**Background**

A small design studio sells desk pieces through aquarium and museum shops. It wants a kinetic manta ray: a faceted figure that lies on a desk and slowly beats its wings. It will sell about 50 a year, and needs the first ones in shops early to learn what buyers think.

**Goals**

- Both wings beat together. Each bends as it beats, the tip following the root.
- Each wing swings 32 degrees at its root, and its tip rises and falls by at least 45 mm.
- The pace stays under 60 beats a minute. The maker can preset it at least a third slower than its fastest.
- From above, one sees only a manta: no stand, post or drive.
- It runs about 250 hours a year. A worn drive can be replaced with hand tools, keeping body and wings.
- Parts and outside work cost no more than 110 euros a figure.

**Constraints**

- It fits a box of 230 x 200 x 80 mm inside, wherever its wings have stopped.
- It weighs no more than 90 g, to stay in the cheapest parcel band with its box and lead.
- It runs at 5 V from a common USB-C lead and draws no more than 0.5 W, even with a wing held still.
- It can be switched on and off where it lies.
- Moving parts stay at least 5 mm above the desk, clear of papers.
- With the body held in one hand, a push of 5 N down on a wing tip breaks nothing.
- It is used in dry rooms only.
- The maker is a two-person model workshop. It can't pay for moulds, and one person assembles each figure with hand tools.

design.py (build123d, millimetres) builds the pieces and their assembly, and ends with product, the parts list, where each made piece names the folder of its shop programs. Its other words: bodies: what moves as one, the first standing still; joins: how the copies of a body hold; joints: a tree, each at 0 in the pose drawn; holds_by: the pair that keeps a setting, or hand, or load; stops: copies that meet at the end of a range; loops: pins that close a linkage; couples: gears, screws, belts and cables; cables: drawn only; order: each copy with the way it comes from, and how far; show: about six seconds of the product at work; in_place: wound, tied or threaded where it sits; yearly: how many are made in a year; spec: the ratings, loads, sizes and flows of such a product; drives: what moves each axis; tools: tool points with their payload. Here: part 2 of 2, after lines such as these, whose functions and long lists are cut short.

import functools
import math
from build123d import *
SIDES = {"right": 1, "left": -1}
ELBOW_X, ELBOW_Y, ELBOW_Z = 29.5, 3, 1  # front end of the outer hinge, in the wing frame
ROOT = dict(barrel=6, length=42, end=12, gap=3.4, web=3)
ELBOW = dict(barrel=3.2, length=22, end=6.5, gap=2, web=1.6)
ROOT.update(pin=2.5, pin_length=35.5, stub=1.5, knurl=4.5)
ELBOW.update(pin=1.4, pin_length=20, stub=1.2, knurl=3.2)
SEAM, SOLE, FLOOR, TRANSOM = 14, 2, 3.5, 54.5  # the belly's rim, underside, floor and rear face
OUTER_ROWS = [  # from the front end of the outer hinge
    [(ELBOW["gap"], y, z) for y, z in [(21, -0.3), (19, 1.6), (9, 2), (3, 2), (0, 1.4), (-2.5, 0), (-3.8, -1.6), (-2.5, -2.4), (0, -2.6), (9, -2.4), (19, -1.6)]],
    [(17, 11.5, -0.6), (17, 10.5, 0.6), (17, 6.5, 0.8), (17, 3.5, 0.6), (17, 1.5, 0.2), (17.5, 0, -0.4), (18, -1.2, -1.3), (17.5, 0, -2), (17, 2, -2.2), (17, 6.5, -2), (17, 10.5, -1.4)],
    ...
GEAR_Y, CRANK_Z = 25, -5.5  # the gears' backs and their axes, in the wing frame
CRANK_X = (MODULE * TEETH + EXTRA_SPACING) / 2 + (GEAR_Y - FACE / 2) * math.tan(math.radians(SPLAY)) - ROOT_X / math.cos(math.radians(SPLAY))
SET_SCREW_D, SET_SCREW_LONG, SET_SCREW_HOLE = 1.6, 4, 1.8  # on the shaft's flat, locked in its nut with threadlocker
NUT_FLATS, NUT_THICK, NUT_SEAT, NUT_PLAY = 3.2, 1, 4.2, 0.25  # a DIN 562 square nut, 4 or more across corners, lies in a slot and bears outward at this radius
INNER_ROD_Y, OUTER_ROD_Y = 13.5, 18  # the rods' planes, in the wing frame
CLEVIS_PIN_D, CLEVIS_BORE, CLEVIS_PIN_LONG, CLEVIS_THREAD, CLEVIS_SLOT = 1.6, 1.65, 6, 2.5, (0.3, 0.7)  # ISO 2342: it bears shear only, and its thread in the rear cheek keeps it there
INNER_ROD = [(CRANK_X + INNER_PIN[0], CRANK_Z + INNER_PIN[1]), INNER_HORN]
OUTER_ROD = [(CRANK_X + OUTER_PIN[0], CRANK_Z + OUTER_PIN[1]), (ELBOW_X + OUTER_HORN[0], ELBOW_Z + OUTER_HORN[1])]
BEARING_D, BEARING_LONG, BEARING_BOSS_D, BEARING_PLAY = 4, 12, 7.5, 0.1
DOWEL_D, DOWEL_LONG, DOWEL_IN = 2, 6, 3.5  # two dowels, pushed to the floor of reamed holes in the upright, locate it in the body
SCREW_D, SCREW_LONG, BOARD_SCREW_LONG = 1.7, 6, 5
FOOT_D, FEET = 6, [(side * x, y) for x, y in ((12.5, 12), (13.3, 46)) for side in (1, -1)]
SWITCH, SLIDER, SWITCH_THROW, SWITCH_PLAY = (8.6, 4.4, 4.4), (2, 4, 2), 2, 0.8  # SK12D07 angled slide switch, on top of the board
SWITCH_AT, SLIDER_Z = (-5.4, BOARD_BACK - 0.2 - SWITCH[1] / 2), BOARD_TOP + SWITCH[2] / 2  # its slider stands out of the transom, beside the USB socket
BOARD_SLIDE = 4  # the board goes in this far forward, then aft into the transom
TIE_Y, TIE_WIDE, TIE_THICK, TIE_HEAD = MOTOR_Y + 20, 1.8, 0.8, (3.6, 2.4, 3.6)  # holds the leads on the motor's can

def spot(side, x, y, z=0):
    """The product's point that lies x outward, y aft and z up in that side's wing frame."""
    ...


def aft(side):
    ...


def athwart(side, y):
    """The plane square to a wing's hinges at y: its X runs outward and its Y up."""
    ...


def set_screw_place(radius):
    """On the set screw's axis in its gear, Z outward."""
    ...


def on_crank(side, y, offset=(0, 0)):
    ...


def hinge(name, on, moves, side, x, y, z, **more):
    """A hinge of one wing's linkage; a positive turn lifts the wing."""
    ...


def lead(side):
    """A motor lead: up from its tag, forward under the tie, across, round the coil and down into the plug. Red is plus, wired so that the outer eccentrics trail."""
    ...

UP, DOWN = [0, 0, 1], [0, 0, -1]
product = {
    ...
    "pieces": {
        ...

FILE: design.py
        "Board screw": {"bought": f"TAPPING {SCREW_D}x{BOARD_SCREW_LONG}"},
        "Clevis pin": {"bought": f"slotted headless screw with shank ISO 2342 M{CLEVIS_PIN_D} x {CLEVIS_PIN_LONG}", "material": "brass C360", "finish": "brass", "grams": 0.09,
                       "threads": [{"male": True, "d": CLEVIS_PIN_D, "pitch": -0.35, "from": [0, 0, CLEVIS_PIN_LONG - CLEVIS_THREAD], "to": [0, 0, CLEVIS_PIN_LONG]}]},
        "Dowel": {"bought": f"ISO2338 {DOWEL_D}x{DOWEL_LONG}"},
        "Set screw": {"bought": f"ISO4026 M{SET_SCREW_D}x{SET_SCREW_LONG}"},
        "Nut": {"bought": f"square nut DIN 562 M{SET_SCREW_D}", "material": "steel", "finish": "zinc steel", "grams": 0.06,
                "threads": [{"male": False, "d": SET_SCREW_D, "pitch": 0.35, "from": [0, 0, 0], "to": [0, 0, NUT_THICK]}]},
        "Cable tie": {"bought": f"cable tie {TIE_WIDE} x 71", "material": "PA6", "finish": "white plastic", "grams": 0.1},
        "Thrust washer": {"bought": f"NYLON M{BEARING_D}"},
        "Foot": {"bought": f"FOOT {FOOT_D}x{SOLE}"},
    },
    "bodies": {
        "frame": ["Body-1", "Belly-1"],
        # Each rod spacer floats on its eccentric between the two rods; it is listed with its crank
        "right crank": ["Right crank gear-1", "Gearmotor shaft-1", "Set screw-1", "Nut-1", "Rod spacer-1", "Rod cap-1"],
        "left crank": ["Left crank gear-1", "Crank shaft-1", "Set screw-2", "Nut-2", "Rod spacer-2", "Rod cap-2"],
        "right inner wing": ["Right inner wing-1", "Outer pin-1", "Clevis pin-1"],
        "left inner wing": ["Left inner wing-1", "Outer pin-2", "Clevis pin-2"],
        "right outer wing": ["Right outer wing-1", "Clevis pin-3"],
        "left outer wing": ["Left outer wing-1", "Clevis pin-4"],
        "right inner rod": ["Inner rod-1"],
        "left inner rod": ["Inner rod-2"],
        "right outer rod": ["Outer rod-1"],
        "left outer rod": ["Outer rod-2"],
        "slider": ["Switch slider-1"],
    },
    "joins": [
        # The hinge pins and the caps hold by their knurls, the clevis pins by the threads that they form. Each gear holds by its set screw.
        ["Root pin-1", "Body-1", "press"], ["Root pin-2", "Body-1", "press"],
        ["Outer pin-1", "Right inner wing-1", "press"], ["Outer pin-2", "Left inner wing-1", "press"],
        ["Rod cap-1", "Right crank gear-1", "press"], ["Rod cap-2", "Left crank gear-1", "press"],
        ["Dowel-1", "Upright-1", "press"], ["Dowel-2", "Upright-1", "press"],
        ["Slide switch-1", "Speed board-1", "solder"], ["Motor socket-1", "Speed board-1", "solder"], ["Cable tie-1", "Gearmotor-1", "tie"],
        ["Motor plug-1", "Motor socket-1", "press"],  # the plug holds by its friction lock and comes out by hand
        *[[f"Foot-{k}", "Belly-1", "glue"] for k in range(1, len(FEET) + 1)],  # self-adhesive
    ],
    # The wing hinges' ranges are those of a whole turn of the crank; with the rods off, the root hinges fold 30 down and 35 up, the outer ones 40 each way.
    "joints": [joint for name, s in SIDES.items() for joint in (
        hinge(f"{name} crank", "frame", f"{name} crank", s, CRANK_X, GEAR_Y, CRANK_Z),
        hinge(f"{name} root hinge", "frame", f"{name} inner wing", s, 0, ROOT["length"] / 2, 0, range=[-8.5, 24]),
        hinge(f"{name} outer hinge", f"{name} inner wing", f"{name} outer wing", s, ELBOW_X, ELBOW_Y + ELBOW["length"] / 2, ELBOW_Z, range=[-0.5, 40.5]),
        hinge(f"{name} inner rod", f"{name} crank", f"{name} inner rod", s, INNER_ROD[0][0], INNER_ROD_Y, INNER_ROD[0][1]),
        hinge(f"{name} outer rod", f"{name} crank", f"{name} outer rod", s, OUTER_ROD[0][0], OUTER_ROD_Y, OUTER_ROD[0][1]),
    )] + [{"name": "switch", "type": "slide", "on": "frame", "moves": "slider", "at": [*SWITCH_AT, SLIDER_Z], "axis": [1, 0, 0], "range": [-SWITCH_THROW, 0], "holds_by": ["Slide switch-1", "Switch slider-1"]}],
    "stops": [{"joint": "switch", "at": end, "between": ["Switch slider-1", "Slide switch-1"]} for end in (-SWITCH_THROW, 0)],
    "loops": [{"between": [f"{name} {part} rod", f"{name} {part} wing"], "at": spot(s, x, y, z), "axis": aft(s)}
              for name, s in SIDES.items() for part, (x, z), y in (("inner", INNER_ROD[1], INNER_ROD_Y), ("outer", OUTER_ROD[1], OUTER_ROD_Y))],
    "couples": [{"follows": "left crank", "drive": "right crank", "ratio": 1, "between": ["Left crank gear-1", "Right crank gear-1"]}],
    # The board's current limit holds the gearmotor to 0.02 of its 0.13 N m at stall, which the linkage bears with a wing held still.
    "drives": [{"joint": "right crank", "by": ["Gearmotor-1", "Gearmotor shaft-1"], "rated": 0.02, "peak": 0.02, "speed": 275}],
    "tools": [{"on": f"{name.title()} outer wing-1", "at": spot(s, *(Vector(ELBOW_X, ELBOW_Y, ELBOW_Z) + OUTER_ROWS[-1][0])), "payload_kg": 0} for name, s in SIDES.items()],
    # One rail: 5 V, 0.5 A, from the USB-C socket J1 through the resettable fuse F1 and the slide switch SW1, which is the stop.
    # Gearmotor, 0.05 A running: timer U1 and MOSFET Q1 pulse it through socket J2 and these two leads; Q2 and R5 limit a stall to 0.08 A. No brake, encoder or sensor.
    "cables": [lead(1), lead(-1)],
    # The figure is built nose up: the splay then lets each rod hang outward, toward its port. The wings come after the drive, each clevis onto its rod by itself.
    "order": [
        {"put": ["Body-1"]},
        {"group": "drive", "steps": [
            {"put": ["Upright-1"]},
            {"put": ["Dowel-1", "Dowel-2"], "from": UP, "travel": 10},
            {"group": "shaft", "steps": [{"put": ["Crank shaft-1"]}, {"put": ["Thrust washer-2"], "from": -aft(-1), "travel": 25}]},
            {"put": ["@shaft"], "from": aft(-1), "travel": 40},
            {"put": ["Thrust washer-1"], "from": -aft(-1), "travel": 10},
            {"group": "motor", "steps": [{"put": ["Gearmotor-1", "Gearmotor shaft-1"]}, {"put": ["Cable tie-1"], "in_place": "tied"}]},
            {"put": ["@motor"], "from": aft(1), "travel": 25},
            {"put": ["Motor screw-1", "Motor screw-2"], "from": -aft(1), "travel": 15},
            *[step for k, (name, s) in enumerate(SIDES.items(), 1) for step in (
                {"group": f"{name} gear", "steps": [
                    {"put": [f"{name.title()} crank gear-1"]},
                    *({"put": [f"{part}-{k}"], "from": -aft(s), "travel": 15} for part in ("Outer rod", "Rod spacer", "Inner rod", "Rod cap")),
                    {"put": [f"Nut-{k}"], "from": aft(s), "travel": 10},
                    {"put": [f"Set screw-{k}"], "from": Plane(on_crank(s, GEAR_Y) * set_screw_place(0)).z_dir, "travel": 15},
                ]},
                {"put": [f"@{name} gear"], "from": -aft(s), "travel": 20},
            )],
        ]},
        {"put": ["@drive"], "from": DOWN, "travel": 30},
        {"put": ["Screw-1", "Screw-2"], "from": DOWN, "travel": 25},
        *[step for k, (name, s) in enumerate(SIDES.items(), 1) for step in (
            {"put": [f"{name.title()} inner wing-1"], "path": [5 * athwart(s, 0).x_dir, [0, 0, 25]]},
            {"put": [f"Root pin-{k}"], "from": aft(s), "travel": 50},
            {"put": [f"Clevis pin-{k}"], "from": -aft(s), "travel": 25},
            {"put": [f"{name.title()} outer wing-1"], "from": athwart(s, 0).x_dir, "travel": 15},
            {"put": [f"Outer pin-{k}"], "from": aft(s), "travel": 30},
            {"put": [f"Clevis pin-{k + 2}"], "from": -aft(s), "travel": 25},
        )],
        {"group": "cover", "steps": [
            {"put": ["Belly-1"]},
            {"group": "board", "steps": [{"put": ["Speed board-1"]}, {"put": ["Slide switch-1", "Switch slider-1"], "from": UP, "travel": 10}, {"put": ["Motor socket-1"], "from": UP, "travel": 10}]},
            {"put": ["@board"], "path": [[0, -BOARD_SLIDE, 0], [0, 0, 20]]},
            {"put": ["Board screw-1", "Board screw-2"], "from": UP, "travel": 20},
            {"put": ["Motor plug-1"], "from": UP, "travel": 15},  # the belly lies open beside the body for this
        ]},
        {"put": ["@cover"], "from": DOWN, "travel": 25},
        {"put": ["Screw-3", "Screw-4", "Screw-5", "Screw-6"], "from": DOWN, "travel": 20},
        {"put": [f"Foot-{k}" for k in range(1, len(FEET) + 1)], "from": DOWN, "travel": 5},
    ],
    "show": [{"move": {"switch": -SWITCH_THROW}, "seconds": 0.3}, {"move": {"right crank": 1080}, "seconds": 5.7, "steady": True}],
    "spec": {"size": [204, 172, 35], "grams": 69, "volts": 5, "watts": 0.5,
             "work": [{"drive": "right crank", "by": "motor", "out": "right root hinge", "travel": 32, "newtons": 2, "rated": 20}]},
}
